Small offices, charities and shops send cards and letters that should look handwritten. They need a desktop pen plotter that writes with an ordinary pen on loose sheets, cards and closed notebooks. An untrained person sets it up by hand in a minute, sees where the writing will start before ink touches the paper, and leaves it running for several hours a day on an indoor desk. A pen that is up must stay up if the power goes.

It is a middle-priced product. The maker is a small sheet-metal and machining shop that builds 1,500 a year at benches with hand tools. It can't pay for press dies, and moulds must be simple two-part ones.

| Target or limit | Value |
|---|---|
| Writing field | A4, 297 x 210 mm |
| Thickness written on | single sheet to 20 mm pad |
| Writing speed | 200 mm/s, reached within 10 mm |
| Pens | 9 to 12 mm thick, up to 30 g |
| Force on the paper | adjustable, 1 to 1.5 N |
| Pen up or down | within 0.15 s |
| Repeat accuracy | 0.2 mm |
| Desk space, everything moving | 500 wide x 400 deep x 250 mm high, with a 150 mm pen |
| Mass | 6 kg at most |
| Supply | outside adapter, 12 V, 3 A, 5.5 x 2.1 mm plug |
| Control | Bluetooth and USB |

---

**What the pen asks for**

The pen presses with only 1 to 1.5 N, so cutting forces don't size this machine. Acceleration, play and cable drag do. Reaching 200 mm/s within 10 mm takes v²/2s = 2 m/s². I expect about 0.83 kg for the writing head and 1.7 kg for everything that moves front to back, so the forces are 1.7 N and 3.4 N plus friction.

**Still paper, sheet lying across**

Rollers that feed the paper would make a smaller machine, but they can't take a 20 mm notebook. The paper therefore lies still on a flat deck and a bridge travels over it. A4 lies across, with 298 mm of travel along the bridge and 215 mm front to back. Turned lengthwise, the sheet would need 82 mm more depth, and the 362 mm that the moving machine sweeps would become 444 mm, over the limit.

The deck is a tray folded from 2 mm steel, 420 x 330 mm. Its side walls carry the rails. In 3 mm sheet the tray would gain about 1.4 kg and take the machine from 4.9 to 6.3 kg.

**A bridge held and driven at both ends**

An arm carried on one side saves a rail, a motor and a belt. But 0.02 mm of play over a 40 mm rail block becomes 0.15 mm at 300 mm reach, most of the accuracy allowed. So each side wall has a 9 mm profile rail, and a 3 mm steel upright rises from its block through a slot in the deck. The slot's ends are the travel stops.

One motor has force enough, but the pulleys turn about vertical axes, so a cross shaft would need bevel gears and 376 mm of length. I use a motor on each side instead. A 0.26 N m stepper on a 20-tooth pulley of 6.37 mm pitch radius pulls 41 N at standstill. I count on half, 20 N, against 3.4 N plus friction. No reducer is needed. One turn is 40 mm. Each motor homes on its own switch, which squares the bridge at every start.

The beam is a 2 mm steel channel, 27.5 mm wide and 28 mm high, with the third rail under its top. Counting only the flange, the rear lip and the web above the slot, its second moment is about 1,150 mm⁴. The head's 8 N at mid-span then bends it by FL³/48EI = 0.035 mm.

**Raising the bridge for a notebook**

A motorised height axis would serve a setting that changes once a job. Instead, two hand knobs at each end clamp the beam's bracket to a slotted upright, with 25 mm of range. The price is 0.5 mm of play between stud and slot, so each change of height loses the exact register, and the two ends must be levelled by hand. For an untrained user the uprights need height marks, which aren't in the model yet.

**The head reaches through the beam**

The carriage plate stands in front of the beam. A tongue folded from it passes through a 358 mm slot to the block inside. A second plate under the tongue carries the drive motor behind the beam, and two spring pins locate it.

A motor at the beam's end would take 0.21 kg off the head. But travel 298, head 59 and motor 42 make 399 mm, and there are 384 mm between the brackets. Force isn't short, 1.7 N against 20 N, so the motor rides along a fixed belt.

**A cam that only lifts**

Driving the pen up and down by a belt would make the writing force depend on the motor's position. The pulley is also 16 mm long, and only 10 mm lies between the carriage plate and the sliding pen plate. A brass lever cam fits. It lifts the pen plate by an acetal shoe, then turns away and leaves the pen resting on the paper.

The slide weighs about 0.7 N. A spring of 0.12 N/mm, stretched 3.9 mm with the pen down, adds 0.5 N. Its lower hook hangs on a small lever that moves 4 mm either way, so the force runs from 0.7 to 1.6 N. At worst the cam lifts about 2.8 N on a 12.5 mm arm, 35 N mm against the 130 N mm I count on. It rests 10 degrees past its top against a screw head, so a raised pen stays up without power.

**Any pen, and a spot to aim by**

A thumb screw presses the pen into a 90 degree V, which centres different barrels sideways without inserts. Fore and aft, a 9 mm pen sits about 2.2 mm behind a 12 mm one. A red laser pointer under 1 mW marks the start. It stands 22.5 mm to the right of the pen's tip and, with the 11.4 mm pen drawn, 13 mm behind it. The controller must allow for that and for the pen's thickness.

**Cables to a moving head**

A drag chain with an 18 mm bend radius needs over 36 mm of height, and there are 31 mm under the deck. Two flat cables of 14 ways lie one on the other and roll in loops of 9 mm radius under the deck and 11 mm behind the beam. Three 0.5 A conductors share each 1.3 A coil end. That uses 12 ways, and the outer two serve the home switch or the pointer.

**Power and radio**

Jack and USB socket are at the rear, the rocker switch is in the front wall, and the controller board hangs under the deck. Steel would shut in the radio, so the deck has a 12 x 36 mm window under a plastic name plate. The rocker cuts all motors and is the only stop. At the rear, someone whose hand is caught would have to reach for it behind a bridge that two motors push with up to 82 N, so it sits in the right half of the front wall, where the keyhole slots are kept short to make room. Its two leads run forward under the deck through two adhesive clips. The pinch itself stays open: the motors' current must be cut towards what the moving mass and friction need, or the gaps guarded.

**What the shop makes**

At 1,500 a year, laser and press brake suit the sheet parts, in 1, 2 and 3 mm steel and, for the pen plate, 3 mm aluminium. Threads and pin holes are made in jigs. Small solid parts are milled from aluminium, brass or acetal. Only the rubber feet and the nylon cable clamps, 6,000 of each a year, earn moulds, and both part in one plane. Motors, rails, belts, pulleys, switches and knobs are bought.

**Assembly and service**

Each side's rail, block, upright and belt are joined on the bench, passed up through the deck's slot and screwed to the wall from inside with a slim driver. Motors, switches, board and cables follow. The head and beam are built apart, and the finished bridge drops between the uprights and is clamped by four knobs. Belts are tensioned by sliding an idler or a motor in slots. The home switches also slide, because folded parts vary more than a switch may overtravel.

**Check against the brief**

- Writing field: met, 298 x 215 mm. A sheet under the paper clip keeps an unwritten margin of over 10 mm at that edge. The front 15 mm lie ahead of the bed film, a step of 0.125 mm.
- Thickness: met, 25 mm of height range.
- Speed: force is ample by calculation; to be tested.
- Pens: met, 8 mm to just under 14 mm.
- Writing force: 0.7 to 1.6 N by calculation with a 14 g pen; to be tested. A 30 g pen adds 0.16 N, which makes 0.9 to 1.8 N. The spring is 24 mm long when free; at 22 mm the heavy pen would miss the 1 N end by about 0.1 N. At the low end it hangs slack and the slide's weight alone presses, so its hooks are pinched shut; whether it stays on is to be tested.
- Pen up or down: 89 degrees at 1,200 degrees/s is 0.075 s before ramps; to be tested.
- Repeat accuracy: to be tested. The folded walls that carry the rails are the main doubt. Their flex has to be worked out; if it is too much, the tray's open corners must be joined.
- Start mark: missed in the leftmost 22.5 mm and the front 13 mm of the field, which the spot can't reach. There the controller switches the pointer off and holds the raised pen over the start instead, its tip 8 mm above the paper; how well people aim by it is to be tested. Marking the whole field takes 22.5 mm more travel along the bridge and 13 mm more front to back; whether the buyer accepts the pen as the mark instead is still to be asked.
- Desk space: met, about 438 x 362 x 218 mm, not counting the plugs at the rear. At the left end of travel the cable loop stands 17 mm outside the tray.
- Mass: met, estimated at 4.9 kg.
- Pen up without power: met. A pen that is down stays down.
- Control: the board is to carry both Bluetooth and USB; radio range is to be tested. The board ends 2 mm short of the deck's window, so an antenna must be added under it.
- Supply with all four motors holding, set-up within a minute, and cable life over hours of daily use: to be tested.
- Price: not costed.

design.py (build123d, millimetres) builds the pieces and their assembly, and ends with product, the parts list, where each made piece names the folder of its shop programs. Its other words: bodies: what moves as one, the first standing still; joins: how the copies of a body hold; joints: a tree, each at 0 in the pose drawn; holds_by: the pair that keeps a setting, or hand, or load; stops: copies that meet at the end of a range; couples: gears, screws, belts and cables; followers: pushed along until they touch; springs: their two ends; cables: drawn only; order: each copy with the way it comes from, and how far; show: about six seconds of the product at work; yearly: how many are made in a year; spec: the ratings, loads, sizes and flows of such a product; drives: what moves each axis; tools: tool points with their payload. Part 1 of 4:

FILE: design.py
"""Handwriting machine: a flatbed pen plotter with four linear rails, a laser pointer and a bridge of adjustable height.

x runs from the front wall to the rear (the machine's Y axis), y along the beam (its X axis), z up from the table.
The right side is -y. Heights are above the table, also in the pieces that stand upright.
"""

import math

from build123d import *


RIGHT, LEFT = -1, 1
SIDES = (RIGHT, LEFT)
ON_FACE = (Align.CENTER, Align.CENTER, Align.MIN)
UNDER_FACE = (Align.CENTER, Align.CENTER, Align.MAX)

# Sheet and holes
SHEET, SHEET_R = 2, 1.5  # thickness and inside bend radius
PLATE, PLATE_R = 3, 2
THIN, THIN_R = 1, 1
CORNER_R, LEAD_IN = 2, 0.3
M1_6, M2, M3, M4, M5 = 1.6, 2, 3, 4, 5
CLEAR_M3, WIDE_M3, CLEAR_M4, CLEAR_M5 = 3.4, 3.9, 4.5, 5.3
NUT_FLATS, NUT_HEIGHT = 5.5, 2.4  # M3
WASHER_D, WASHER_THICK, SPRING_WASHER = 6, 0.5, 1  # captive on the M3 screws of the rail blocks
CLINCH_D, CLINCH_HEIGHT, CLINCH_HOLE, CLINCH_SHANK = 7.9, 2, 5.4, 0.9  # self-clinching nut M4
SMALL_CLINCH_D, SMALL_CLINCH_HEIGHT, SMALL_CLINCH_HOLE = 6.3, 1.5, 4.2  # self-clinching nut M3
PIN_D, PIN_LENGTH, PIN_WALL, PIN_SLOT = 2.5, 6, 0.5, 0.3  # spring pin ISO 8752
HEADS = {("cap", 1.6): (3, 1.6, 1.5), ("cap", 2): (3.8, 2, 1.5), ("cap", 3): (5.5, 3, 2.5), ("button", 3): (5.7, 1.65, 2), ("button", 5): (9.5, 2.75, 3), ("pan", 3): (5.6, 2.4, 2)}  # diameter, height, key

# NEMA 17 stepper
MOTOR_SIDE, MOTOR_LENGTH, MOTOR_CAP = 42.3, 34, 8.5
MOTOR_CAP_CORNER, MOTOR_STACK_CORNER = 4.5, 7
MOTOR_PITCH, MOTOR_THREAD_DEPTH = 31, 4.5
PILOT_D, PILOT_HEIGHT, PILOT_HOLE = 22, 2, 22.3
SHAFT_D, SHAFT_FLAT, SHAFT_NECK, SHAFT_LONG, SHAFT_SHORT = 5, 2, 4, 24, 16  # the flat begins after the neck
SOCKET_WIDTH, SOCKET_THICK, SOCKET_OUT, PLUG_THICK, PLUG_OUT, PLUG_GRIP = 16, 7, 4, 4, 5.5, 0.06  # JST PH, six ways
SOCKET_Z = MOTOR_CAP / 2 + 0.5 - MOTOR_LENGTH
Y_SOCKET_DROP = 3  # the Y motors' sockets sit nearer their flanges
HOLDING_TORQUE = 0.26

# MGN9 rail and blocks
RAIL_WIDTH, RAIL_HEIGHT, RAIL_WAIST, RAIL_PITCH, RAIL_SEAT = 9, 6.5, 7.4, 20, 3
BLOCK_WIDTH, BLOCK_HEIGHT, BLOCK_GAP, BLOCK_CAP, BLOCK_ACROSS, BLOCK_THREAD_DEPTH = 20, 10, 2, 5, 15, 3
LONG_BLOCK, LONG_BLOCK_PITCH = 39.9, 16
SHORT_BLOCK, SHORT_BLOCK_PITCH = 28.9, 10

# GT2 belt, pulleys and idlers
BELT_PITCH, BELT_WIDTH, BELT_BACK, BELT_LAND = 2, 6, 0.376, 0.254  # back and land are measured from the pitch line
BELT_TOOTH = ((-0.65, 0), (-0.3, 0.66), (0.3, 0.66), (0.65, 0))
GROOVE_D, BELT_GRIP = 1.5, 0.5  # a clamp's channel is so deep: it squeezes the belt between its teeth by a fifth
PULLEY_TEETH, PULLEY_FLANGE, PULLEY_HUB, PULLEY_FACE, PULLEY_RIM = 20, 16, 7, 7, 1
PULLEY_R = PULLEY_TEETH * BELT_PITCH / (2 * math.pi)
PULLEY_MIDDLE = PULLEY_HUB + PULLEY_RIM + PULLEY_FACE / 2
PULLEY_SCREWS = (((0, -1, 0), SHAFT_FLAT), ((1, 0, 0), SHAFT_D / 2))  # the way each set screw points, and where its tip bears
IDLER_WIDTH, IDLER_SLEEVE, SMOOTH_IDLER_D = 8.5, 9, 12

# Base tray
BASE_DEPTH, BASE_WIDTH, DECK_Z, FOOT_THICK = 330, 420, 33, 2
UNDER_DECK = DECK_Z - SHEET
WALL_Y = BASE_WIDTH / 2 - SHEET  # inside of the side walls
CORNER_GAP = 0.5  # the folded corners stay open
APRON_LENGTH, APRON_R, RELIEF_Z = 135, 15, 17.5
KEYHOLE_Z, KEYHOLE_FROM, KEYHOLE_TO, KEYHOLE_WIDTH, KEYHOLE_EYE = 17.3, 33, 85, 3.8, 9  # short, to leave room for the rocker switch
DECK_SLOT_FROM, DECK_SLOT_TO, DECK_SLOT_Y, DECK_SLOT_WIDTH = 32, 281.5, 195.75, 6.5  # the slots' ends stop the bridge
FOOT_LENGTH, FOOT_WIDTH, FOOT_INSET = 32, 13, 0.7
FOOT_RIB, FOOT_RIB_HEIGHT = 4, 7
BED_FROM, BED_TO, BED_RIGHT, BED_LEFT, BED_R = 31, 283, -154, 192, 1
BED_THICK = 0.125  # a self-adhesive film, as thin as the paper that lies across its edge
NAME_PLATE_AT, NAME_PLATE_SIZE, NAME_PLATE_THICK, NAME_PLATE_R = (312.5, 114.5), (21, 67), 1.5, 3
ANTENNA_WINDOW_AT, ANTENNA_WINDOW = (311, 112), (12, 36)

# Paper clip
CLIP_X, CLIP_Y, CLIP_LENGTH, CLIP_BARREL, CLIP_STRIP = 105.5, -188.5, 109, 9.5, 0.6
CLIP_WIRE, CLIP_SPAN, CLIP_REACH, CLIP_HUMP = 2, 116, 21.5, 5
CLIP_AXIS = 5  # above the deck
CLIP_PAD = (21, 7, 8.5)
CLIP_SCREWS = [(x, 10) for x in (-32, 32)]

# Y axis: rails inside the side walls, belts under the deck
BRIDGE_X, Y_BLOCK_X = 251.5, -8  # the block sits ahead of its upright's middle
Y_RAIL_Z, Y_RAIL_FROM, Y_RAIL_LENGTH, Y_RAIL_FIRST = 16.5, 25, 257, 10
Y_RAIL_SCREWS = [Y_RAIL_FROM + Y_RAIL_FIRST + RAIL_PITCH * k for k in (0, 1, 3, 5, 7, 9, 11, 12)]
UPRIGHT_Y = WALL_Y - BLOCK_HEIGHT  # outer face
BRACKET_Y = UPRIGHT_Y - PLATE  # where upright and bracket meet
Y_MOTOR_X, Y_MOTOR_Y = 304.5, BRACKET_Y - BELT_BACK - PULLEY_R
Y_IDLER_X, Y_IDLER_SLIDE, Y_IDLER_SPACER = 16.5, 3, 10
Y_CLAMP_LENGTH, Y_CLAMP_BAR, Y_CLAMP_EAR, Y_CLAMP_HEIGHT, Y_CLAMP_THICK = 22.6, 8, 8, 22, 3.5
Y_CLAMP_GROOVES = range(-10, 11, BELT_PITCH)
GROMMET_Y, GROMMET_HOLE, GROMMET_BORE, GROMMET_D, GROMMET_LIP = 157.5, 14, 10, 16.5, 1.5  # a finished lead passes with its plug

# Uprights, brackets and beam
UPRIGHT_WIDTH, UPRIGHT_FOOT = 26, 4
UPRIGHT_TOE, UPRIGHT_HEEL = 21.5, 27  # ahead of and behind its middle
UPRIGHT_HEEL_Z = (19.5, 30)  # the heel passes over the home switch's screws
BRIDGE_RANGE = (DECK_SLOT_FROM + UPRIGHT_TOE - BRIDGE_X, DECK_SLOT_TO - UPRIGHT_WIDTH / 2 - BRIDGE_X)
KNOB_Z, HEIGHT_RANGE = (48.5, 73.5), 25
KNOB_D, KNOB_HEIGHT, KNOB_HUB, KNOB_HUB_HEIGHT, KNOB_LOBES, KNOB_STUD, KNOB_WASHER = 24, 9, 11, 2.5, 6, 10, 0.8
BEAM_X, BEAM_WIDTH, BEAM_LENGTH, BEAM_TOP, BEAM_BOTTOM = 240, 27.5, 379, 101, 73
BEAM_REAR, BEAM_LIP_BOTTOM = BEAM_X + BEAM_WIDTH, 87.5  # the rear lip guides the flat cables
BEAM_SLOT_Z, BEAM_SLOT_LENGTH, BEAM_SLOT_WIDTH = 88.5, 358, 6.5
BRACKET_BOTTOM, BRACKET_FLANGE, BRACKET_TOP = 42.5, 15.5, BEAM_TOP + PLATE
EAR_LENGTH, EAR_BOTTOM, EAR_HOLE_X, EAR_HOLE_Z = 14, 70, 22.5, (74.5, 97)
X_RAIL_X, X_RAIL_LENGTH, X_RAIL_FIRST = 253, 356, 8
X_RAIL_Z = BEAM_TOP - SHEET
X_RAIL_SCREWS = [side * RAIL_PITCH * k for side in SIDES for k in (0.5, 2.5, 4.5, 6.5, 8.5)]
END_BLOCK_LENGTH, END_BLOCK_GAP = 12, 1.5  # the flat cables pass through the gap
END_BLOCK_Y = BRACKET_Y - PLATE - END_BLOCK_GAP - END_BLOCK_LENGTH / 2
END_SCREW_X = (-6, 6)  # from the X rail
END_BLOCK_FRONT, END_BLOCK_REAR, END_BLOCK_LEG, END_BLOCK_FACE = -9.5, 10.5, 3, 8.25  # from the X rail
END_BLOCK_STEP, END_BLOCK_BELLY, END_BLOCK_BOTTOM = 88, 78, 65
END_BLOCK_TAP, END_BLOCK_CHANNEL, END_BLOCK_PIN_HOLE = 7, 8, 5
END_BLOCK_GROOVES, GROOVE_LENGTH = range(-5, 6, BELT_PITCH), 6.2
BELT_PLATE_SIZE, BELT_SCREW_PITCH = (11, 18), 12

# Carriage; y from the pen's centre line
CARRIAGE_X, CARRIAGE_Y = 234, -80
CARRIAGE_BACK = CARRIAGE_X + PLATE
CARRIAGE_WIDTH, CARRIAGE_TOP, CARRIAGE_BOTTOM = 42, 144.5, 65
WING_RIGHT, WING_TOP, WING_LEFT, WING_LEFT_Z = -37.5, 101, 62, (85, 98)
X_BLOCK_Y, TONGUE_RIGHT, TONGUE_LEFT, TONGUE_END, RELIEF = 18, 7.5, 28.5, 264, 3
X_PINS = [(X_RAIL_X, X_BLOCK_Y + side * 6.5) for side in SIDES]  # they clock the motor plate on the tongue
TONGUE_TOP = X_RAIL_Z - BLOCK_HEIGHT
MOTOR_PLATE_TOP = TONGUE_TOP - PLATE
MOTOR_PLATE_UNDER = MOTOR_PLATE_TOP - PLATE
MOTOR_PLATE_FRONT, MOTOR_PLATE_STOPS = 249.5, (-25.5, 33.5)  # its right and left edge stop the carriage on the end blocks
CARRIAGE_RANGE = tuple(side * (END_BLOCK_Y - END_BLOCK_LENGTH / 2) - edge - CARRIAGE_Y for side, edge in zip(SIDES, MOTOR_PLATE_STOPS))
SWITCH_SEAT_X, SWITCH_SEAT_Y = (272, 290), -33
TAB_WING_X, TAB_X, TAB_RIGHT, TAB_LEFT, TAB_SHOULDER = 277, 290, 30, 67, 110  # the motor plate's tab takes the flat cables and their board
X_MOTOR_X, X_MOTOR_Y, X_IDLER_SPACER = 300, 6, 4
X_MOTOR_SLIDE = 1.5
X_BELT_X = X_RAIL_X + END_BLOCK_FACE - BELT_GRIP + BELT_LAND
X_BELT_Z = MOTOR_PLATE_UNDER - X_IDLER_SPACER - IDLER_SLEEVE / 2
X_IDLER_R = SMOOTH_IDLER_D / 2 + BELT_BACK
X_IDLERS = [(X_BELT_X + X_IDLER_R, X_MOTOR_Y + side * (PULLEY_R + X_IDLER_R)) for side in SIDES]
POINTER_OUT, POINTER_Y, POINTER_Z, POINTER_D, POINTER_LENGTH = 7, -22.5, 61.5, 10, 35
POINTER_HOLDER_Z, POINTER_HOLDER_HEIGHT, POINTER_BORE = 71, 18, 10.1
POINTER_JAW, POINTER_SIDES, POINTER_FLANGE = 2.3, (-8.2, 6), 3
POINTER_SCREWS = [(-34, z) for z in (75, 85)]
LEVER_SCREW = (-33.5, 96.5)

# Pen lift
Z_MOTOR_Z, LIFT = 123.5, 10
Z_RAIL_FROM, Z_RAIL_LENGTH, Z_RAIL_FIRST, Z_BLOCK_Z = 69, 45, 11.5, 98.5
Z_RAIL_SCREWS = [Z_RAIL_FROM + Z_RAIL_FIRST + RAIL_PITCH * k for k in (0, 1)]
STOP_SCREW, STOP_SPACER = (-7.6, Z_BLOCK_Z - SHORT_BLOCK / 2 - LIFT - HEADS["cap", M3][0] / 2), 3
PEN_PLATE_BACK = CARRIAGE_X - BLOCK_HEIGHT
PEN_PLATE_X = PEN_PLATE_BACK - PLATE
PEN_PLATE_WIDTH, PEN_PLATE_BOTTOM, PEN_PLATE_TOP = 32, 68, 151.5
PEN_SLOT_WIDTH, PEN_SLOT_Z = 6.5, (120, 143)
SPARE_HOLE, SPARE_HOLES = 4.5, [(0, 147.3), (-10, 74.3), (10, 74.3), (0, 72.3)]
CAM_HUB_R, CAM_NOSE_R, CAM_ARM, CAM_THICK, CAM_X, CAM_BORE = 5.5, 3.5, 12.5, 7, 233, 5.02
CAM_REST, CAM_STOP_WASHER = 10, 0.3  # the cam rests so far past its top, on a screw head: that is its home, and keeps the pen up without power
CAM_NOSE_Y, CAM_NOSE_UP = -CAM_ARM * math.sin(math.radians(CAM_REST)), CAM_ARM * math.cos(math.radians(CAM_REST))
CAM_STOP_OFF = CAM_NOSE_R + HEADS["cap", M2][0] / 2
CAM_STOP = (CAM_NOSE_Y - CAM_STOP_OFF * math.cos(math.radians(CAM_REST)), Z_MOTOR_Z + CAM_NOSE_UP + CAM_STOP_OFF * math.sin(math.radians(CAM_REST)))
CAM_TURN = CAM_REST + math.degrees(math.acos((CAM_NOSE_UP - LIFT) / CAM_ARM))
SHOE_LENGTH, SHOE_HEIGHT, SHOE_THICK, SHOE_Y, SHOE_SCREWS = 28, 7, 5, 1.5, (-7.5, 7.5)
SHOE_Z = Z_MOTOR_Z + CAM_NOSE_UP + CAM_NOSE_R + SHOE_HEIGHT / 2
# A lever under one screw holds the spring's lower hook; turned up or down it sets the writing force.
LEVER_ARM, LEVER_TAIL, LEVER_WIDTH, LEVER_EYE, LEVER_TAB, LEVER_HOLE = 20, 7, 5, 8, 8, 1.5
SPRING_X, SPRING_Y, UPPER_ANCHOR_Y, UPPER_ANCHOR_Z = 228.9, LEVER_SCREW[0] + LEVER_ARM, -12.5, 132
SPRING_D, SPRING_WIRE, SPRING_COILS, SPRING_FREE = 4, 0.35, 26, 24  # open-wound, 0.12 N/mm; the free length is that inside its hooks
SPRING_HOOKED = UPPER_ANCHOR_Z + M3 / 2 - LEVER_SCREW[1] - LEVER_HOLE / 2
SPRING_ENDS = (LEVER_SCREW[1] + LEVER_WIDTH / 2, UPPER_ANCHOR_Z - M3 / 2)
SPRING_LENGTH = SPRING_ENDS[1] - SPRING_ENDS[0]

# Pen and its holder
PEN_TIP_X, PEN_TIP_Z, PEN_TILT, PEN_GRIP_D, PEN_BARREL_D = 214, 41.5, 10, 11.4, 11
PEN_CONE, PEN_GRIP, PEN_COLLAR, PEN_BARREL, PEN_BAND, PEN_CAP, PEN_LENGTH = 21, 61, 69, 92.5, 98.5, 147, 153.5  # where each part ends
PEN_NOTCHES, PEN_NOTCH_WIDTH, PEN_COLLAR_RINGS = ((138.5, 3), (130.5, 1.5)), 2, (63.5, 66)  # each notch's place and depth
REFILL_R = 3
PEN_DROP = PEN_TIP_Z - DECK_Z - BED_THICK
RING_Z, RING_HEIGHT, RING_D, RING_BORE, RING_SHIFT = 95, 13, 21, 14, 1.25
SPINE_WIDTH, SPINE_TOP, SPINE_BOTTOM, SPINE_UPPER, SPINE_LOWER, NECK_R = 8, 119, 78, 9, 5, 3.5
SEAT_OUT, SEAT_TOP, SEAT_R = 16, 107.5, 3.5  # behind the pen the bore is a 90 degree V, as long above the thumb screw as below it
HOLDER_SCREW_Z = (82, 114)
THUMB_Z, THUMB_LENGTH, THUMB_HEAD, THUMB_HEAD_HEIGHT = 97.5, 16, 10, 6
BORE_OUT = PEN_PLATE_X - PEN_TIP_X + (RING_Z - PEN_TIP_Z) * math.tan(math.radians(PEN_TILT)) + (RING_BORE - PEN_GRIP_D) / math.sqrt(2) / math.cos(math.radians(PEN_TILT))
THUMB_TIP_X = PEN_TIP_X - (THUMB_Z - PEN_TIP_Z) * math.tan(math.radians(PEN_TILT)) - PEN_GRIP_D / 2 / math.cos(math.radians(PEN_TILT))

# Home switches: one behind each Y block, so that homing squares the bridge, and one on the carriage. Each is set in slots to trip 0.25 before its axis meets a steel stop.
SWITCH_SIZE, SWITCH_FOOT, SWITCH_PITCH, SWITCH_HOLE, SWITCH_TAG, SWITCH_TAG_PITCH = (12.8, 6.5, 5.8), 1.5, 6.5, 2, 3.5, 5.08
SWITCH_HINGE, SWITCH_LEVER, SWITCH_SLOPE, SWITCH_SWING = (-5.4, 5.3, SWITCH_SIZE[2] / 2), (10.8, 0.3, 3.2), 12.5, 10.5
ROLLER_D, ROLLER_RISE, ROLLER_PRESSED = 4.8, 3.4, 11.75  # above the holes the roller stands 13.4 free, trips at 12 and may go to 11.5
SWITCH_SLIDE, NUT_BAR_SIZE = 3, (14, 7)
SWITCH_PLATE_SIZE, SWITCH_PLATE_NOSE, SWITCH_PLATE_REACH = (33.5, 16), 4, 24  # its slots lie behind the pulley, where a key reaches them
Y_SWITCH_X, Y_SWITCH_Z = BRIDGE_X + BRIDGE_RANGE[1] + Y_BLOCK_X + LONG_BLOCK / 2 + ROLLER_PRESSED, 13
Y_SWITCH_SEAT = WALL_Y - PLATE
X_SWITCH_X, X_SWITCH_Y = 281, PLATE - BRACKET_Y - CARRIAGE_Y - CARRIAGE_RANGE[0] + ROLLER_PRESSED  # it meets the right bracket's ear

# Electrics
BOARD_X, BOARD_Y, BOARD_SIZE, BOARD_THICK, BOARD_HOLE, BOARD_HOLE_PITCH = 291.5, 27, (70, 130), 1.6, 3.2, (60, 120)
STANDOFF_D, STANDOFF_LENGTH, PILLAR_LENGTH = 4.2, 8, 15
BOARD_Z = DECK_Z - STANDOFF_LENGTH
BOARD_FACE = BOARD_Z - BOARD_THICK  # the parts hang below this face
COVER_Z = BOARD_FACE - PILLAR_LENGTH
COVER_LENGTH, COVER_FLANGE, VENT_SIZE, VENT_PITCH, VENTS = 140, 8, (40, 3), 10, 10
# JST XH sockets along the board's front edge: y from the board's middle, and number of ways. The 12 V plug is too wide for any other socket.
HEADERS = {"power": (-46, 5), "right Y motor": (-28.5, 4), "right Y home": (-16.5, 2), "left Y home": (34.4, 2), "left Y motor": (46, 4)}
BOARD_PLUG_THICK, BOARD_PLUG_IN, BOARD_PLUG_OUT, BOARD_PLUG_LIFT = 5.4, 4.1, 3.5, 0.76
USB_Y, USB_WINDOW, USB_Z = 10, (14, 13), 17.7
HEADER_PITCH, ROCKER_DEPTH, ROCKER_TAB, ROCKER_TABS, JACK_DEPTH = 2.5, 11, 6.1, 7, 13
ROCKER_Y, ROCKER_CUT, JACK_Y, JACK_HOLE, PANEL_Z = -100, (19.4, 13.2), -112, 8.2, 16  # the rocker is in the front wall, the jack in the rear one
MOTOR_LEAD, THIN_LEAD, LEAD_BEND = 1.2, 1.6, 3.5  # a flat four-core lead, a round lead, and their bend radius in diameters
CABLE_CLIP_WAY, CABLE_CLIP_WALL, CABLE_CLIP_LENGTH, DECK_CLIP_AT = (9.6, 3.2), 0.8, 8, (290, 130)  # for the fixed leads
CABLE_CLIP_MIDDLE = CABLE_CLIP_WALL + CABLE_CLIP_WAY[1] / 2
ROCKER_CLIP_X = (60, 200)  # these clips hold the rocker switch's leads under the deck

# Way to the carriage: two high-flex flat cables (FFC, 14 ways at 0.5, 7.5 wide), one on the other, with a rolling loop for each axis
RIBBON, RIBBON_SPARE = 0.25, 5  # thickness, and what stays straight at a clamp at the end of travel
RIBBON_SOCKETS, RIBBON_SOCKET_IN, RIBBON_SOCKET_LIFT = {"X motor": 5, "Z motor": 23}, 4.9, 1  # Hirose FH12: y from the board's middle, depth from its edge, height of the mouth
RIBBON_FEED_X, RIBBON_LANE_Y, RIBBON_RISER_X, RIBBON_Z = 225, 160, 8, 92.5  # across the deck, along the shelf, up the left upright, along the beam
FINGER_WIDTH, FINGER_THICK, FINGER_FOOT, FINGER_NECK, FINGER_NECK_THICK, FINGER_GAP = 8, 3, 7, 5, 1.2, 0.4  # a ribbon clamp squeezes the pair by 0.1
FINGER_REACH = (FINGER_FOOT + FINGER_WIDTH) / 2 + FINGER_NECK  # from its screw to the middle of its toe
SHELF_X, SHELF_Y, SHELF_TOP, SHELF_STANDOFF = (40, 250), (142, 179), 20, 12
SHELF_Z = DECK_Z - SHELF_STANDOFF - PILLAR_LENGTH
SHELF_POSTS = [(x, 149) for x in (55, 205)]
ARM_WIDTH, ARM_HEAD_X, ARM_HEAD_Y, ARM_EAR, ARM_EAR_Z, ARM_TOP = 8, -6, (155.5, 177.5), 3.5, (21, 30), 35
ARM_Z, ARM_BACK, ARM_CLAMP_X = 24, BRACKET_Y - 2 * RIBBON, -1
ARM_SCREWS = [(x, ARM_Z) for x in (16.5, 23)]  # on the upright's heel, where a straight driver passes the arm
SHELF_CLAMP_X = BRIDGE_X + sum(BRIDGE_RANGE) / 2 + ARM_CLAMP_X  # each loop is fixed at the middle of its travel
TAB_CLAMP_Y = TAB_LEFT - FINGER_WIDTH / 2 - 0.5
BEAM_CLAMP_Y = CARRIAGE_Y + sum(CARRIAGE_RANGE) / 2 + TAB_CLAMP_Y
BIGHT_Y, BIGHT_Z = 173, (39, 60)  # slack for the bridge's height
HEAD_BOARD_Y, HEAD_BOARD_Z, HEAD_BOARD_SIZE, HEAD_BOARD_HOLES, HEAD_STANDOFF = 44, 119, (28, 30), [(-9, 11), (9, 11)], 6
HEAD_BOARD_X = TAB_X + PLATE - HEAD_STANDOFF
# JST PH sockets on the carriage board: their place on it, and number of ways. A flat cable enters under each motor's socket.
HEAD_SOCKETS = {"X motor": (6.75, -2.5, 4), "X home": (6.75, 3.2, 2), "Z motor": (-6.75, -2.5, 4), "pointer": (-6.75, 3.2, 3)}
PH_PITCH, PH_OFFSET, PH_PLUG_THICK, PH_PLUG_FROM, PH_SOCKET_TOP, PH_PLUG_TOP = 2, -0.55, 3.1, 1.7, 6, 8


def square(along, across, at=(0, 0)):
    """The corners of a rectangular hole pattern."""
    return [(at[0] + a * along / 2, at[1] + b * across / 2) for a in (-1, 1) for b in (-1, 1)]


def facing(origin, normal, x_dir=None):
    """A place whose z points along the normal."""
    return Location(Plane(origin, x_dir=x_dir, z_dir=normal))


def bend(start, one_way, other_way, length, thick, radius):
    """A right-angle bend about an axis through start; it fills the quarter between the two ways and runs along their cross product."""
    with BuildPart() as quarter:
        with BuildSketch(Plane(start, x_dir=one_way, z_dir=Vector(one_way).cross(Vector(other_way)))):
            Circle(radius + thick)
            Circle(radius, mode=Mode.SUBTRACT)
            Rectangle(radius + thick, radius + thick, align=Align.MIN, mode=Mode.INTERSECT)
        extrude(amount=length)
    return quarter.part


def turned(profile):
    """A solid of revolution about z from (radius, height) points."""
    with BuildPart() as solid:
        with BuildSketch(Plane.XZ):
            Polygon(*profile, align=None)
        revolve(axis=Axis.Z)
    return solid.part


def corners_at(sketch, points):
    return [v for v in sketch.vertices() if any(math.dist((v.X, v.Y), p) < 0.01 for p in points)]


STANDOFFS = square(*BOARD_HOLE_PITCH, (BOARD_X, BOARD_Y))
Y_MOTOR_SCREWS = [p for side in SIDES for p in square(MOTOR_PITCH, MOTOR_PITCH, (Y_MOTOR_X, side * Y_MOTOR_Y))]
X_MOTOR_SCREWS = square(MOTOR_PITCH, MOTOR_PITCH, (X_MOTOR_X, X_MOTOR_Y))
Z_MOTOR_SCREWS = square(MOTOR_PITCH, MOTOR_PITCH, (0, Z_MOTOR_Z))
Y_BLOCK_SCREWS = square(LONG_BLOCK_PITCH, BLOCK_ACROSS, (Y_BLOCK_X, Y_RAIL_Z))
X_BLOCK_SCREWS = square(BLOCK_ACROSS, SHORT_BLOCK_PITCH, (X_RAIL_X, X_BLOCK_Y))
TONGUE_SCREWS, MOTOR_PLATE_SCREWS = X_BLOCK_SCREWS[:2], X_BLOCK_SCREWS[2:]
Z_BLOCK_SCREWS = square(BLOCK_ACROSS, SHORT_BLOCK_PITCH, (0, Z_BLOCK_Z))
Y_CLAMP_SCREWS = [(Y_BLOCK_X, Y_RAIL_Z + s * BLOCK_ACROSS / 2) for s in (-1, 1)]
X_BELT_SCREWS = [X_BELT_Z + s * BELT_SCREW_PITCH / 2 for s in (-1, 1)]
Y_SWITCH_SCREWS = [(Y_SWITCH_X, Y_SWITCH_Z + s * SWITCH_PITCH / 2) for s in (-1, 1)]
SWITCH_PLATE_SCREWS = [(x + SWITCH_PLATE_REACH, z) for x, z in Y_SWITCH_SCREWS]
X_SWITCH_SCREWS = [(X_SWITCH_X + s * SWITCH_PITCH / 2, X_SWITCH_Y) for s in (-1, 1)]
HEAD_STANDOFFS = [(HEAD_BOARD_Y - u, HEAD_BOARD_Z + v) for u, v in HEAD_BOARD_HOLES]


# ---------------------------------------------------------------- made pieces


def make_base_tray():
    """Deck with four walls folded down. Origin: on the table, under the middle of the front wall."""
    outer, half = SHEET + SHEET_R, BASE_WIDTH / 2
    wall_top, flat_depth, flat_width = DECK_Z - outer, BASE_DEPTH - 2 * outer, BASE_WIDTH - 2 * outer
    wall_middle, wall_height = (wall_top + FOOT_THICK) / 2, wall_top - FOOT_THICK
    with BuildPart() as tray:
        with BuildSketch(Plane.XY.offset(UNDER_DECK)):
            with Locations((BASE_DEPTH / 2, 0)):
                Rectangle(flat_depth, flat_width)
            for side in SIDES:
                with Locations(((DECK_SLOT_FROM + DECK_SLOT_TO) / 2, side * DECK_SLOT_Y)):
                    RectangleRounded(DECK_SLOT_TO - DECK_SLOT_FROM, DECK_SLOT_WIDTH, 0.8, mode=Mode.SUBTRACT)
                with Locations((Y_MOTOR_X, side * Y_MOTOR_Y)):  # NEMA 17 face
                    Circle(PILOT_HOLE / 2, mode=Mode.SUBTRACT)
                with Locations((Y_IDLER_X, side * Y_MOTOR_Y)):  # the idler slides here to tension the belt
                    SlotCenterToCenter(Y_IDLER_SLIDE, CLEAR_M5, mode=Mode.SUBTRACT)
                with Locations((Y_MOTOR_X, side * GROMMET_Y)):
                    Circle(GROMMET_HOLE / 2, mode=Mode.SUBTRACT)
            with Locations(*Y_MOTOR_SCREWS):
                Circle(CLEAR_M3 / 2, mode=Mode.SUBTRACT)
            with Locations(*STANDOFFS, *SHELF_POSTS):
                Circle(STANDOFF_D / 2, mode=Mode.SUBTRACT)
            with Locations(*[(CLIP_X + x, CLIP_Y + y) for x, y in CLIP_SCREWS]):
                Circle(CLEAR_M3 / 2, mode=Mode.SUBTRACT)
            with Locations(ANTENNA_WINDOW_AT):
                RectangleRounded(*ANTENNA_WINDOW, CORNER_R, mode=Mode.SUBTRACT)
        extrude(amount=SHEET)
        add(bend((outer, -flat_width / 2, wall_top), (-1, 0, 0), (0, 0, 1), flat_width, SHEET, SHEET_R))
        add(bend((BASE_DEPTH - outer, flat_width / 2, wall_top), (1, 0, 0), (0, 0, 1), flat_width, SHEET, SHEET_R))
        add(bend((outer, flat_width / 2, wall_top), (0, 1, 0), (0, 0, 1), flat_depth, SHEET, SHEET_R))
        add(bend((BASE_DEPTH - outer, -flat_width / 2, wall_top), (0, -1, 0), (0, 0, 1), flat_depth, SHEET, SHEET_R))
        with BuildSketch(Plane.YZ) as front:  # two aprons with keyhole slots, and the rocker switch in the right one
            with Locations((0, wall_middle)):
                Rectangle(BASE_WIDTH, wall_height)
            Rectangle(BASE_WIDTH - 2 * APRON_LENGTH, 2 * RELIEF_Z, mode=Mode.SUBTRACT)
            fillet(corners_at(front, [(side * (half - APRON_LENGTH), FOOT_THICK) for side in SIDES]), APRON_R)
            for side in SIDES:
                with Locations((side * (half - (KEYHOLE_FROM + KEYHOLE_TO) / 2), KEYHOLE_Z)):
                    SlotOverall(KEYHOLE_TO - KEYHOLE_FROM, KEYHOLE_WIDTH, mode=Mode.SUBTRACT)
                with Locations((side * (half - KEYHOLE_TO), KEYHOLE_Z)):
                    Circle(KEYHOLE_EYE / 2, mode=Mode.SUBTRACT)
            with Locations((ROCKER_Y, PANEL_Z)):
                Rectangle(*ROCKER_CUT, mode=Mode.SUBTRACT)
        extrude(amount=SHEET)
        with BuildSketch(Plane.YZ.offset(BASE_DEPTH - SHEET)):  # rear wall with USB type B and jack
            with Locations((0, wall_middle)):
                Rectangle(BASE_WIDTH, wall_height)
            with Locations((BOARD_Y + USB_Y, USB_Z)):
                RectangleRounded(*USB_WINDOW, 1, mode=Mode.SUBTRACT)
            with Locations((JACK_Y, PANEL_Z)):
                Circle(JACK_HOLE / 2, mode=Mode.SUBTRACT)
        extrude(amount=SHEET)
        for side in SIDES:
            with BuildSketch(Plane.XZ.offset(-side * (half - SHEET / 2))):  # seat of an MGN9 rail
                with Locations((BASE_DEPTH / 2, wall_middle)):
                    Rectangle(BASE_DEPTH - 2 * (SHEET + CORNER_GAP), wall_height)
                with Locations(*[(x, Y_RAIL_Z) for x in Y_RAIL_SCREWS], *SWITCH_PLATE_SCREWS):
                    Circle(M3 / 2, mode=Mode.SUBTRACT)
            extrude(amount=SHEET / 2, both=True)
    return tray.part


def make_bed_sheet():
    with BuildPart() as sheet:
        with BuildSketch():
            RectangleRounded(BED_TO - BED_FROM, BED_LEFT - BED_RIGHT, BED_R)
        extrude(amount=BED_THICK)
    return sheet.part


def make_name_plate():
    with BuildPart() as plate:
        with BuildSketch():
            RectangleRounded(*NAME_PLATE_SIZE, NAME_PLATE_R)
        extrude(amount=NAME_PLATE_THICK)
    return plate.part


def make_foot():
    """A sole under the corner of two walls, with a rib that is bonded inside them."""
    inside = SHEET - FOOT_INSET
    with BuildPart() as foot:
        with BuildSketch():
            with Locations((FOOT_WIDTH / 2, 0)):
                RectangleRounded(FOOT_WIDTH, FOOT_LENGTH, 1.5)
        extrude(amount=FOOT_THICK)
        with BuildSketch(Plane.XY.offset(FOOT_THICK)):
            with Locations((inside + FOOT_RIB / 2, 0)):
                RectangleRounded(FOOT_RIB, FOOT_LENGTH - 2 * inside, 0.8)
        extrude(amount=FOOT_RIB_HEIGHT)
        fillet(foot.faces().sort_by(Axis.Z)[-1].edges(), 0.5)
    return foot.part


def make_upright():
    """Stands on an MGN9H block; its toe and its rear edge meet the ends of the deck's slot. Origin: under the middle of its left face."""
    half = UPRIGHT_WIDTH / 2
    with BuildPart() as upright:
        with BuildSketch(Plane.XZ) as face:
            foot = [(-UPRIGHT_TOE, UPRIGHT_FOOT), (half, UPRIGHT_FOOT), (half, UPRIGHT_HEEL_Z[0]), *[(UPRIGHT_HEEL, z) for z in UPRIGHT_HEEL_Z]]
            heel, top, toe = (half, UPRIGHT_HEEL_Z[1]), [(half, BRACKET_TOP), (-half, BRACKET_TOP)], [(-half, DECK_Z), (-UPRIGHT_TOE, DECK_Z)]
            Polygon(*foot, heel, *top, *toe, align=None)
            fillet(corners_at(face, foot + top), CORNER_R)
            fillet(corners_at(face, [heel, *toe]), 0.5)
            with Locations((0, (KNOB_Z[0] + KNOB_Z[1] + HEIGHT_RANGE) / 2)):
                SlotCenterToCenter(KNOB_Z[1] - KNOB_Z[0] + HEIGHT_RANGE - (CLEAR_M4 - M4), CLEAR_M4, rotation=90, mode=Mode.SUBTRACT)
            with Locations(*Y_BLOCK_SCREWS):
                Circle(CLEAR_M3 / 2, mode=Mode.SUBTRACT)
            with Locations(*Y_CLAMP_SCREWS, *ARM_SCREWS):
                Circle(M3 / 2, mode=Mode.SUBTRACT)
        extrude(amount=PLATE)
    return upright.part


def bracket(side):
    """Hangs the beam on an upright. Origin: under the middle of its outer face."""
    outer, half, inward = PLATE + PLATE_R, UPRIGHT_WIDTH / 2, -side
    bend_z = BRACKET_TOP - outer
    with BuildPart() as piece:
        with BuildSketch(Plane.XZ.offset(side * PLATE / 2)) as face:
            with Locations((0, (BRACKET_BOTTOM + bend_z) / 2)):
                Rectangle(UPRIGHT_WIDTH, bend_z - BRACKET_BOTTOM)
            fillet(face.vertices().group_by(Axis.Y)[0], CORNER_R)
            if side == RIGHT:  # the ear trips the X home switch
                with Locations((half, EAR_BOTTOM)):
                    Rectangle(EAR_LENGTH, BEAM_TOP - EAR_BOTTOM, align=Align.MIN)
                fillet(face.vertices().group_by(Axis.X)[-1], CORNER_R)
                with Locations((half + PLATE / 2, BEAM_TOP)):  # bend relief
                    SlotOverall(2 * (BEAM_TOP - bend_z + PLATE), PLATE, rotation=90, mode=Mode.SUBTRACT)
                with Locations(*[(EAR_HOLE_X, z) for z in EAR_HOLE_Z]):
                    Circle(CLEAR_M3 / 2, mode=Mode.SUBTRACT)
            with Locations(*[(0, z) for z in KNOB_Z]):
                Circle(CLINCH_HOLE / 2, mode=Mode.SUBTRACT)
        extrude(amount=PLATE / 2, both=True)
        add(bend((inward * half, inward * outer, bend_z), (0, side, 0), (0, 0, 1), UPRIGHT_WIDTH, PLATE, PLATE_R))
        with BuildSketch(Plane.XY.offset(BEAM_TOP)) as flange:
            with Locations((0, inward * (outer + BRACKET_FLANGE) / 2)):
                Rectangle(UPRIGHT_WIDTH, BRACKET_FLANGE - outer)
            fillet(corners_at(flange, [(x, inward * BRACKET_FLANGE) for x in (-half, half)]), CORNER_R)
            with Locations(*[(X_RAIL_X - BRIDGE_X + x, inward * (BRACKET_Y - END_BLOCK_Y)) for x in END_SCREW_X]):  # wide, to take up the tray's width as folded
                Circle(WIDE_M3 / 2, mode=Mode.SUBTRACT)
        extrude(amount=PLATE)
    return piece.part


def make_right_bracket():
    return bracket(RIGHT)


def make_left_bracket():
    return bracket(LEFT)


def make_beam():
    """A channel with a slotted web and a short rear lip; an MGN9 rail hangs inside it. Origin: under the middle of its front face."""
    outer = SHEET + SHEET_R
    bend_z = BEAM_TOP - outer
    with BuildPart() as beam:
        with BuildSketch(Plane.YZ) as web:
            with Locations((0, (BEAM_BOTTOM + bend_z) / 2)):
                Rectangle(BEAM_LENGTH, bend_z - BEAM_BOTTOM)
            fillet(web.vertices().group_by(Axis.Y)[0], 1)
            with Locations((0, BEAM_SLOT_Z)):
                SlotOverall(BEAM_SLOT_LENGTH, BEAM_SLOT_WIDTH, mode=Mode.SUBTRACT)
        extrude(amount=SHEET)
        add(bend((outer, -BEAM_LENGTH / 2, bend_z), (-1, 0, 0), (0, 0, 1), BEAM_LENGTH, SHEET, SHEET_R))
        with BuildSketch(Plane.XY.offset(X_RAIL_Z)):
            with Locations((BEAM_WIDTH / 2, 0)):
                Rectangle(BEAM_WIDTH - 2 * outer, BEAM_LENGTH)
            with Locations(*[(X_RAIL_X - BEAM_X, y) for y in X_RAIL_SCREWS]):
                Circle(M3 / 2, mode=Mode.SUBTRACT)
            with Locations(*[(X_RAIL_X - BEAM_X, side * END_BLOCK_Y) for side in SIDES]):
                Circle(PIN_D / 2, mode=Mode.SUBTRACT)
                with Locations(*[(x, 0) for x in END_SCREW_X]):
                    Circle(CLEAR_M3 / 2, mode=Mode.SUBTRACT)
        extrude(amount=SHEET)
        add(bend((BEAM_WIDTH - outer, BEAM_LENGTH / 2, bend_z), (1, 0, 0), (0, 0, 1), BEAM_LENGTH, SHEET, SHEET_R))
        with BuildSketch(Plane.YZ.offset(BEAM_WIDTH - SHEET)) as lip:
            with Locations((0, (BEAM_LIP_BOTTOM + bend_z) / 2)):
                Rectangle(BEAM_LENGTH, bend_z - BEAM_LIP_BOTTOM)
            fillet(lip.vertices().group_by(Axis.Y)[0], 1)
            with Locations((BEAM_CLAMP_Y - FINGER_REACH, RIBBON_Z)):
                Circle(M3 / 2, mode=Mode.SUBTRACT)
        extrude(amount=SHEET)
    return beam.part


def make_end_block():
    """Takes the bracket's screws, stops the carriage and grips the GT2 belt's teeth."""
    with BuildPart() as block:
        with BuildSketch(Plane.XZ):
            Polygon((END_BLOCK_FRONT, X_RAIL_Z), (END_BLOCK_FRONT, END_BLOCK_BELLY), (END_BLOCK_LEG, END_BLOCK_BELLY), (END_BLOCK_LEG, END_BLOCK_BOTTOM),
                    (END_BLOCK_REAR, END_BLOCK_BOTTOM), (END_BLOCK_REAR, X_RAIL_Z), align=None)
        extrude(amount=END_BLOCK_LENGTH / 2, both=True)
        belt_face = Plane.YZ.offset(END_BLOCK_FACE)
        with BuildSketch(belt_face):
            with Locations((0, END_BLOCK_STEP)):
                Rectangle(END_BLOCK_LENGTH, END_BLOCK_STEP - END_BLOCK_BOTTOM, align=(Align.CENTER, Align.MAX))
        extrude(amount=END_BLOCK_REAR - END_BLOCK_FACE, mode=Mode.SUBTRACT)
        with Locations(belt_face.location * Pos(0, X_BELT_Z)):  # the belt plate seats on the lands above and below this channel
            Box(END_BLOCK_LENGTH, END_BLOCK_CHANNEL, BELT_GRIP, align=UNDER_FACE, mode=Mode.SUBTRACT)
        with Locations(*[(END_BLOCK_FACE - BELT_GRIP, y, X_BELT_Z) for y in END_BLOCK_GROOVES]):
            Cylinder(GROOVE_D / 2, GROOVE_LENGTH, mode=Mode.SUBTRACT)
            with Locations((0, 0, -GROOVE_LENGTH / 2), (0, 0, GROOVE_LENGTH / 2)):
                Sphere(GROOVE_D / 2, mode=Mode.SUBTRACT)
        with Locations(*[(x, 0, X_RAIL_Z) for x in END_SCREW_X]):
            Hole(M3 / 2, END_BLOCK_TAP)
        with Locations((0, 0, X_RAIL_Z)):
            Hole(PIN_D / 2, END_BLOCK_PIN_HOLE)
        with Locations(*[belt_face.location * Pos(0, z) for z in X_BELT_SCREWS]):
            Hole(M3 / 2, END_BLOCK_TAP)
    return block.part


def make_belt_plate():
    """Presses an end of the X belt into the end block's grooves."""
    with BuildPart() as plate:
        with BuildSketch():
            RectangleRounded(BELT_PLATE_SIZE[0], BELT_PLATE_SIZE[1], CORNER_R)
            with GridLocations(1, BELT_SCREW_PITCH, 1, 2):
                Circle(CLEAR_M3 / 2, mode=Mode.SUBTRACT)
        extrude(amount=SHEET)
    return plate.part


def make_switch_plate():
    """Carries a Y home switch and slides on the side wall to set it. Origin: between the switch's screws."""
    with BuildPart() as plate:
        with BuildSketch():
            with Locations((SWITCH_PLATE_SIZE[0] / 2 - SWITCH_PLATE_NOSE, 0)):
                RectangleRounded(*SWITCH_PLATE_SIZE, CORNER_R)
            with GridLocations(1, SWITCH_PITCH, 1, 2):
                Circle(M1_6 / 2, mode=Mode.SUBTRACT)
                with Locations((SWITCH_PLATE_REACH, 0)):
                    SlotOverall(SWITCH_SLIDE + M3, CLEAR_M3, mode=Mode.SUBTRACT)
        extrude(amount=PLATE)
    return plate.part


def make_nut_bar():
    """Takes the X home switch's screws under the motor plate's slots."""
    with BuildPart() as bar:
        with BuildSketch():
            RectangleRounded(*NUT_BAR_SIZE, CORNER_R)
            with GridLocations(SWITCH_PITCH, 1, 2, 1):
                Circle(M1_6 / 2, mode=Mode.SUBTRACT)
        extrude(amount=PLATE)
    return bar.part


def belt_clamp_profile():
    with BuildSketch() as profile:
        Rectangle(Y_CLAMP_LENGTH, Y_CLAMP_BAR)
        Rectangle(Y_CLAMP_EAR, Y_CLAMP_HEIGHT)
        fillet(corners_at(profile, square(Y_CLAMP_EAR, Y_CLAMP_BAR)), 2.5)
        fillet(corners_at(profile, square(Y_CLAMP_EAR, Y_CLAMP_HEIGHT)), CORNER_R)
    return profile.sketch


def make_belt_clamp():
    """Presses one run of a GT2 belt on the upright; its grooved face is on top at z = 0."""
    with BuildPart() as clamp:
        extrude(belt_clamp_profile(), amount=-Y_CLAMP_THICK)
        Box(Y_CLAMP_LENGTH, Y_CLAMP_BAR + 2, BELT_GRIP, align=UNDER_FACE, mode=Mode.SUBTRACT)
        with Locations(*[Location((x, 0, -BELT_GRIP), (90, 0, 0)) for x in Y_CLAMP_GROOVES]):
            Cylinder(GROOVE_D / 2, Y_CLAMP_BAR, mode=Mode.SUBTRACT)
            with Locations((0, 0, -Y_CLAMP_BAR / 2), (0, 0, Y_CLAMP_BAR / 2)):
                Sphere(GROOVE_D / 2, mode=Mode.SUBTRACT)
        with GridLocations(1, BLOCK_ACROSS, 1, 2):
            Hole(CLEAR_M3 / 2)
    return clamp.part


def make_carriage_plate():
    """Carries the lift motor (NEMA 17), the Z rail and the pointer; its tongue reaches through the beam to an MGN9C block."""
    outer, half = PLATE + PLATE_R, CARRIAGE_WIDTH / 2
    bend_z, tongue_width = TONGUE_TOP + PLATE_R, TONGUE_LEFT - TONGUE_RIGHT
    with BuildPart() as plate:
        with BuildSketch(Plane.YZ) as face:
            rounded = [(WING_LEFT, WING_LEFT_Z[0]), (WING_LEFT, WING_LEFT_Z[1]), (half, WING_LEFT_Z[1]), (half, CARRIAGE_TOP), (-half, CARRIAGE_TOP), (-half, WING_TOP),
                       (WING_RIGHT, WING_TOP), (WING_RIGHT, CARRIAGE_BOTTOM), (TONGUE_RIGHT - RELIEF, CARRIAGE_BOTTOM)]
            Polygon(*rounded, (TONGUE_RIGHT - RELIEF, bend_z), (TONGUE_LEFT + RELIEF, bend_z), (TONGUE_LEFT + RELIEF, WING_LEFT_Z[0]), align=None)
            fillet(corners_at(face, rounded), CORNER_R)
            with Locations((TONGUE_RIGHT - RELIEF / 2, bend_z), (TONGUE_LEFT + RELIEF / 2, bend_z)):
                Circle(RELIEF / 2, mode=Mode.SUBTRACT)
            with Locations((0, Z_MOTOR_Z)):
                Circle(PILOT_HOLE / 2, mode=Mode.SUBTRACT)
            with Locations(*Z_MOTOR_SCREWS):
                Circle(CLEAR_M3 / 2, mode=Mode.SUBTRACT)
            with Locations(*[(0, z) for z in Z_RAIL_SCREWS], STOP_SCREW, LEVER_SCREW, *POINTER_SCREWS):
                Circle(M3 / 2, mode=Mode.SUBTRACT)
            with Locations(CAM_STOP):
                Circle(M2 / 2, mode=Mode.SUBTRACT)
        extrude(amount=PLATE)
        add(bend((outer, TONGUE_LEFT, bend_z), (-1, 0, 0), (0, 0, -1), tongue_width, PLATE, PLATE_R))
        with BuildSketch(Plane.XY.offset(MOTOR_PLATE_TOP)) as tongue:
            with Locations((outer, TONGUE_RIGHT)):
                Rectangle(TONGUE_END - CARRIAGE_X - outer, tongue_width, align=Align.MIN)
            fillet(tongue.vertices().group_by(Axis.X)[-1], CORNER_R)
            with Locations(*[(x - CARRIAGE_X, y) for x, y in X_BLOCK_SCREWS]):
                Circle(CLEAR_M3 / 2, mode=Mode.SUBTRACT)
            with Locations(*[(x - CARRIAGE_X, y) for x, y in X_PINS]):
                Circle(PIN_D / 2, mode=Mode.SUBTRACT)
        extrude(amount=PLATE)
    return plate.part

def make_motor_plate():
    """Carries the X motor (NEMA 17), its idlers, the home switch and, on a tab, the carriage board. Origin: under the motor's axis."""
    half, (right_stop, left_stop) = CARRIAGE_WIDTH / 2, MOTOR_PLATE_STOPS
    local = lambda points: [(x - X_MOTOR_X, y - X_MOTOR_Y) for x, y in points]
    on_tab = lambda points: [(y - X_MOTOR_Y, z - MOTOR_PLATE_UNDER) for y, z in points]
    right, left, rear, bend_x, bend_z = X_MOTOR_Y - half, X_MOTOR_Y + half, X_MOTOR_X + half, TAB_X - PLATE_R, MOTOR_PLATE_TOP + PLATE_R
    board_left, board_top = HEAD_BOARD_Y + HEAD_BOARD_SIZE[0] / 2, HEAD_BOARD_Z + HEAD_BOARD_SIZE[1] / 2 + 1
    with BuildPart() as plate:
        with BuildSketch() as face:
            rounded = local([(TAB_WING_X, TAB_LEFT), (TAB_WING_X, left_stop), (MOTOR_PLATE_FRONT, left_stop), (MOTOR_PLATE_FRONT, right_stop), (SWITCH_SEAT_X[0], right_stop),
                             (SWITCH_SEAT_X[0], SWITCH_SEAT_Y), (SWITCH_SEAT_X[1], SWITCH_SEAT_Y), (SWITCH_SEAT_X[1], right), (rear, right), (rear, left)])
            Polygon(*rounded, *local([(bend_x, left), (bend_x, TAB_LEFT)]), align=None)
            fillet(corners_at(face, rounded), CORNER_R)
            with Locations(*local([(bend_x, (left + TAB_RIGHT) / 2)])):  # bend relief
                Circle((TAB_RIGHT - left) / 2, mode=Mode.SUBTRACT)
            with Locations((X_MOTOR_SLIDE / 2, 0)):  # the motor slides back to tension the belt
                SlotCenterToCenter(X_MOTOR_SLIDE, PILOT_HOLE, mode=Mode.SUBTRACT)
                with Locations(*local(X_MOTOR_SCREWS)):
                    SlotCenterToCenter(X_MOTOR_SLIDE, CLEAR_M3, mode=Mode.SUBTRACT)
            with Locations(*local(MOTOR_PLATE_SCREWS)):
                Circle(CLEAR_M3 / 2, mode=Mode.SUBTRACT)
            with Locations(*local(X_PINS)):
                Circle(PIN_D / 2, mode=Mode.SUBTRACT)
            with Locations(*local(X_IDLERS)):
                Circle(M3 / 2, mode=Mode.SUBTRACT)
            with Locations(*local(X_SWITCH_SCREWS)):  # the home switch slides here to set it
                SlotOverall(SWITCH_SLIDE + M1_6, PLATE, rotation=90, mode=Mode.SUBTRACT)
        extrude(amount=PLATE)
        add(bend((bend_x - X_MOTOR_X, TAB_RIGHT - X_MOTOR_Y, PLATE + PLATE_R), (1, 0, 0), (0, 0, -1), TAB_LEFT - TAB_RIGHT, PLATE, PLATE_R))
        with BuildSketch(Plane.YZ.offset(TAB_X - X_MOTOR_X)) as tab:
            rounded = on_tab([(TAB_LEFT, TAB_SHOULDER), (board_left, TAB_SHOULDER), (board_left, board_top), (TAB_RIGHT, board_top)])
            Polygon(*on_tab([(TAB_RIGHT, bend_z), (TAB_LEFT, bend_z)]), *rounded, align=None)
            fillet(corners_at(tab, rounded), CORNER_R)
            with Locations(*on_tab(HEAD_STANDOFFS)):
                Circle(STANDOFF_D / 2, mode=Mode.SUBTRACT)
            with Locations(*on_tab([(TAB_CLAMP_Y, RIBBON_Z + FINGER_REACH)])):
                Circle(M3 / 2, mode=Mode.SUBTRACT)
        extrude(amount=PLATE)
    return plate.part


def make_pen_plate():
    """Rides on an MGN9C block; the lift motor's shaft stands in its slot."""
    with BuildPart() as plate:
        with BuildSketch(Plane.YZ):
            with Locations((0, (PEN_PLATE_BOTTOM + PEN_PLATE_TOP) / 2)):
                RectangleRounded(PEN_PLATE_WIDTH, PEN_PLATE_TOP - PEN_PLATE_BOTTOM, CORNER_R)
            with Locations((0, sum(PEN_SLOT_Z) / 2)):
                SlotOverall(PEN_SLOT_Z[1] - PEN_SLOT_Z[0], PEN_SLOT_WIDTH, rotation=90, mode=Mode.SUBTRACT)
            with Locations(*SPARE_HOLES):
                Circle(SPARE_HOLE / 2, mode=Mode.SUBTRACT)
            with Locations(*Z_BLOCK_SCREWS):
                Circle(CLEAR_M3 / 2, mode=Mode.SUBTRACT)
            with Locations(*[(0, z) for z in HOLDER_SCREW_Z], *[(y, SHOE_Z) for y in SHOE_SCREWS], (UPPER_ANCHOR_Y, UPPER_ANCHOR_Z)):
                Circle(M3 / 2, mode=Mode.SUBTRACT)
        extrude(amount=PLATE)
    return plate.part


def cam_profile():
    with BuildSketch() as profile:
        lean = math.asin((CAM_HUB_R - CAM_NOSE_R) / CAM_ARM)
        root, tip = (CAM_HUB_R * math.sin(lean), CAM_HUB_R * math.cos(lean)), (CAM_ARM + CAM_NOSE_R * math.sin(lean), CAM_NOSE_R * math.cos(lean))
        with BuildLine():
            Line(root, tip)
            ThreePointArc(tip, (CAM_ARM + CAM_NOSE_R, 0), (tip[0], -tip[1]))
            Line((tip[0], -tip[1]), (root[0], -root[1]))
            ThreePointArc((root[0], -root[1]), (-CAM_HUB_R, 0), root)
        make_face()
    return profile.sketch


def make_cam():
    """A lever cam on the lift motor's 5 mm D shaft; a set screw bears on the flat."""
    with BuildPart() as cam:
        extrude(cam_profile(), amount=CAM_THICK, dir=(0, 0, 1))
        Hole(CAM_BORE / 2)
        chamfer(cam.edges().filter_by(GeomType.CIRCLE).filter_by(lambda edge: edge.is_closed), LEAD_IN)
        with Locations(facing((0, 0, CAM_THICK / 2), (0, -1, 0))):
            Cylinder(M3 / 2, CAM_HUB_R + 1, align=ON_FACE, mode=Mode.SUBTRACT)
    return cam.part


def make_shoe():
    """The cam lifts the pen plate by this block."""
    with BuildPart() as shoe:
        with BuildSketch():
            RectangleRounded(SHOE_LENGTH, SHOE_HEIGHT, 1)
            with Locations(*[(y - SHOE_Y, 0) for y in SHOE_SCREWS]):
                Circle(CLEAR_M3 / 2, mode=Mode.SUBTRACT)
        extrude(amount=SHOE_THICK)
    return shoe.part


def make_spring_lever():
    """Lies on the carriage plate behind the pointer; the spring hooks into its tab. Origin: its screw's axis."""
    outer = THIN + THIN_R
    bend_x = LEVER_ARM + THIN / 2 - outer
    with BuildPart() as lever:
        with BuildSketch() as face:
            with Locations((-LEVER_TAIL, 0)):
                Rectangle(LEVER_TAIL + bend_x, LEVER_WIDTH, align=(Align.MIN, Align.CENTER))
            fillet(face.vertices().group_by(Axis.X)[0], CORNER_R)
            Circle(LEVER_EYE / 2)
            Circle(CLEAR_M3 / 2, mode=Mode.SUBTRACT)
        extrude(amount=THIN)
        add(bend((bend_x, -LEVER_WIDTH / 2, outer), (1, 0, 0), (0, 0, -1), LEVER_WIDTH, THIN, THIN_R))
        with BuildSketch(Plane.YZ.offset(LEVER_ARM - THIN / 2)) as tab:
            with Locations((0, (outer + LEVER_TAB) / 2)):
                Rectangle(LEVER_WIDTH, LEVER_TAB - outer)
            fillet(tab.vertices().group_by(Axis.Y)[-1], 0.5)
            with Locations((0, CARRIAGE_X - SPRING_X)):
                Circle(LEVER_HOLE / 2, mode=Mode.SUBTRACT)
        extrude(amount=THIN)
    return lever.part


def make_pen_spring():
    """A tension spring."""
    with BuildPart() as spring:
        Cylinder(SPRING_D / 2, SPRING_LENGTH, align=ON_FACE)
        Cylinder(SPRING_D / 2 - SPRING_WIRE, SPRING_LENGTH, align=ON_FACE, mode=Mode.SUBTRACT)
    return spring.part


def ring_profile():
    centre = -BORE_OUT - RING_SHIFT
    with BuildSketch() as profile:
        with Locations((centre, 0)):
            Circle(RING_D / 2)
        Rectangle(-centre, SPINE_WIDTH, align=(Align.MAX, Align.CENTER))
        fillet([v for v in profile.vertices() if abs(abs(v.Y) - SPINE_WIDTH / 2) < 0.01 and v.X < -1], NECK_R)
    return profile.sketch


def bore_profile():
    """Round in front and a 90 degree V behind: pens of 8 to 14 lie on two lines."""
    flank, bottom = RING_BORE / 2 / math.sqrt(2), SEAT_R / math.sqrt(2)
    apex = 2 * (flank - bottom)
    with BuildSketch() as profile:
        with BuildLine():
            ThreePointArc((flank, flank), (-RING_BORE / 2, 0), (flank, -flank))
            Line((flank, -flank), (apex + bottom, -bottom))
            ThreePointArc((apex + bottom, -bottom), (apex + SEAT_R, 0), (apex + bottom, bottom))
            Line((apex + bottom, bottom), (flank, flank))
        make_face()
    return profile.sketch


def make_pen_holder():
    """A ring with a slanted bore on a spine; its rear rises as a seat. Origin: on the spine's back, level with the middle of the ring."""
    with BuildPart() as holder:
        with BuildSketch(Plane.XY.offset(-RING_HEIGHT / 2)):
            add(ring_profile())
        extrude(amount=SEAT_TOP - RING_Z + RING_HEIGHT / 2)
        with Locations((-SEAT_OUT, 0, RING_HEIGHT / 2)):
            Box(RING_D, RING_D, RING_HEIGHT, align=(Align.MAX, Align.CENTER, Align.MIN), mode=Mode.SUBTRACT)
        Box(SPINE_UPPER, SPINE_WIDTH, SPINE_TOP - RING_Z, align=(Align.MAX, Align.CENTER, Align.MIN))
        Box(SPINE_LOWER, SPINE_WIDTH, RING_Z - SPINE_BOTTOM, align=(Align.MAX, Align.CENTER, Align.MAX))
        with BuildSketch(Plane(Location((-BORE_OUT, 0, 0), (0, -PEN_TILT, 0)))):
            add(bore_profile())
        extrude(amount=RING_D, both=True, mode=Mode.SUBTRACT)
        with Locations(*[facing((0, 0, z - RING_Z), (1, 0, 0)) for z in HOLDER_SCREW_Z]):
            Hole(CLEAR_M3 / 2, SPINE_UPPER)
        with Locations(facing((-BORE_OUT, 0, THUMB_Z - RING_Z), (-1, 0, 0))):
            Cylinder(M4 / 2, RING_D, align=ON_FACE, mode=Mode.SUBTRACT)
    return holder.part


def pointer_holder_profile():
    with BuildSketch() as profile:
        inner = (POINTER_OUT - POINTER_FLANGE, POINTER_SIDES[0])
        Polygon((-POINTER_JAW, POINTER_SIDES[0]), inner, (inner[0], WING_RIGHT - POINTER_Y), (POINTER_OUT, WING_RIGHT - POINTER_Y), (POINTER_OUT, POINTER_SIDES[1]), (-POINTER_JAW, POINTER_SIDES[1]), align=None)
    return profile.sketch


def make_pointer_holder():
    """An open clamp with a set screw. Origin: the pointer's axis."""
    with BuildPart() as holder:
        extrude(pointer_holder_profile(), amount=POINTER_HOLDER_HEIGHT, dir=(0, 0, 1))
        with Locations((0, 0, POINTER_HOLDER_HEIGHT), facing((0, 0, 0), (0, 0, -1))):
            CounterSinkHole(POINTER_BORE / 2, POINTER_BORE / 2 + LEAD_IN, POINTER_HOLDER_HEIGHT, 90)
        with Locations(*[facing((POINTER_OUT, y - POINTER_Y, z - POINTER_HOLDER_Z), (1, 0, 0)) for y, z in POINTER_SCREWS]):
            Hole(CLEAR_M3 / 2, POINTER_FLANGE)
        with Locations(facing((0, 0, POINTER_HOLDER_HEIGHT / 2), (0, -1, 0))):
            Cylinder(M3 / 2, -POINTER_SIDES[0], align=ON_FACE, mode=Mode.SUBTRACT)
    return holder.part


def circuit_board(size, holes):
    with BuildPart() as board:
        with BuildSketch():
            RectangleRounded(*size, CORNER_R)
            with Locations(*holes):
                Circle(BOARD_HOLE / 2, mode=Mode.SUBTRACT)
        extrude(amount=BOARD_THICK)
    return board.part


def make_board():
    return circuit_board(BOARD_SIZE, square(*BOARD_HOLE_PITCH))


def make_carriage_board():
    """Shares the flat cables out to the carriage's two motors, switch and pointer."""
    return circuit_board(HEAD_BOARD_SIZE, HEAD_BOARD_HOLES)


def make_board_cover():
    """A vented guard under the board, with its ends turned up."""
    outer, width = THIN + THIN_R, BOARD_SIZE[0]
    with BuildPart() as cover:
        with BuildSketch():
            Rectangle(width, COVER_LENGTH - 2 * outer)
            with Locations(*square(*BOARD_HOLE_PITCH)):
                Circle(CLEAR_M3 / 2, mode=Mode.SUBTRACT)
            with GridLocations(1, VENT_PITCH, 1, VENTS):
                SlotOverall(*VENT_SIZE, mode=Mode.SUBTRACT)
        extrude(amount=THIN)
        for side in SIDES:
            add(bend((side * width / 2, side * (COVER_LENGTH / 2 - outer), outer), (0, side, 0), (0, 0, -1), width, THIN, THIN_R))
            with BuildSketch(Plane.XZ.offset(-side * (COVER_LENGTH - THIN) / 2)) as flange:
                with Locations((0, (outer + COVER_FLANGE) / 2)):
                    Rectangle(width, COVER_FLANGE - outer)
                fillet(flange.vertices().group_by(Axis.Y)[-1], CORNER_R)
            extrude(amount=THIN / 2, both=True)
    return cover.part
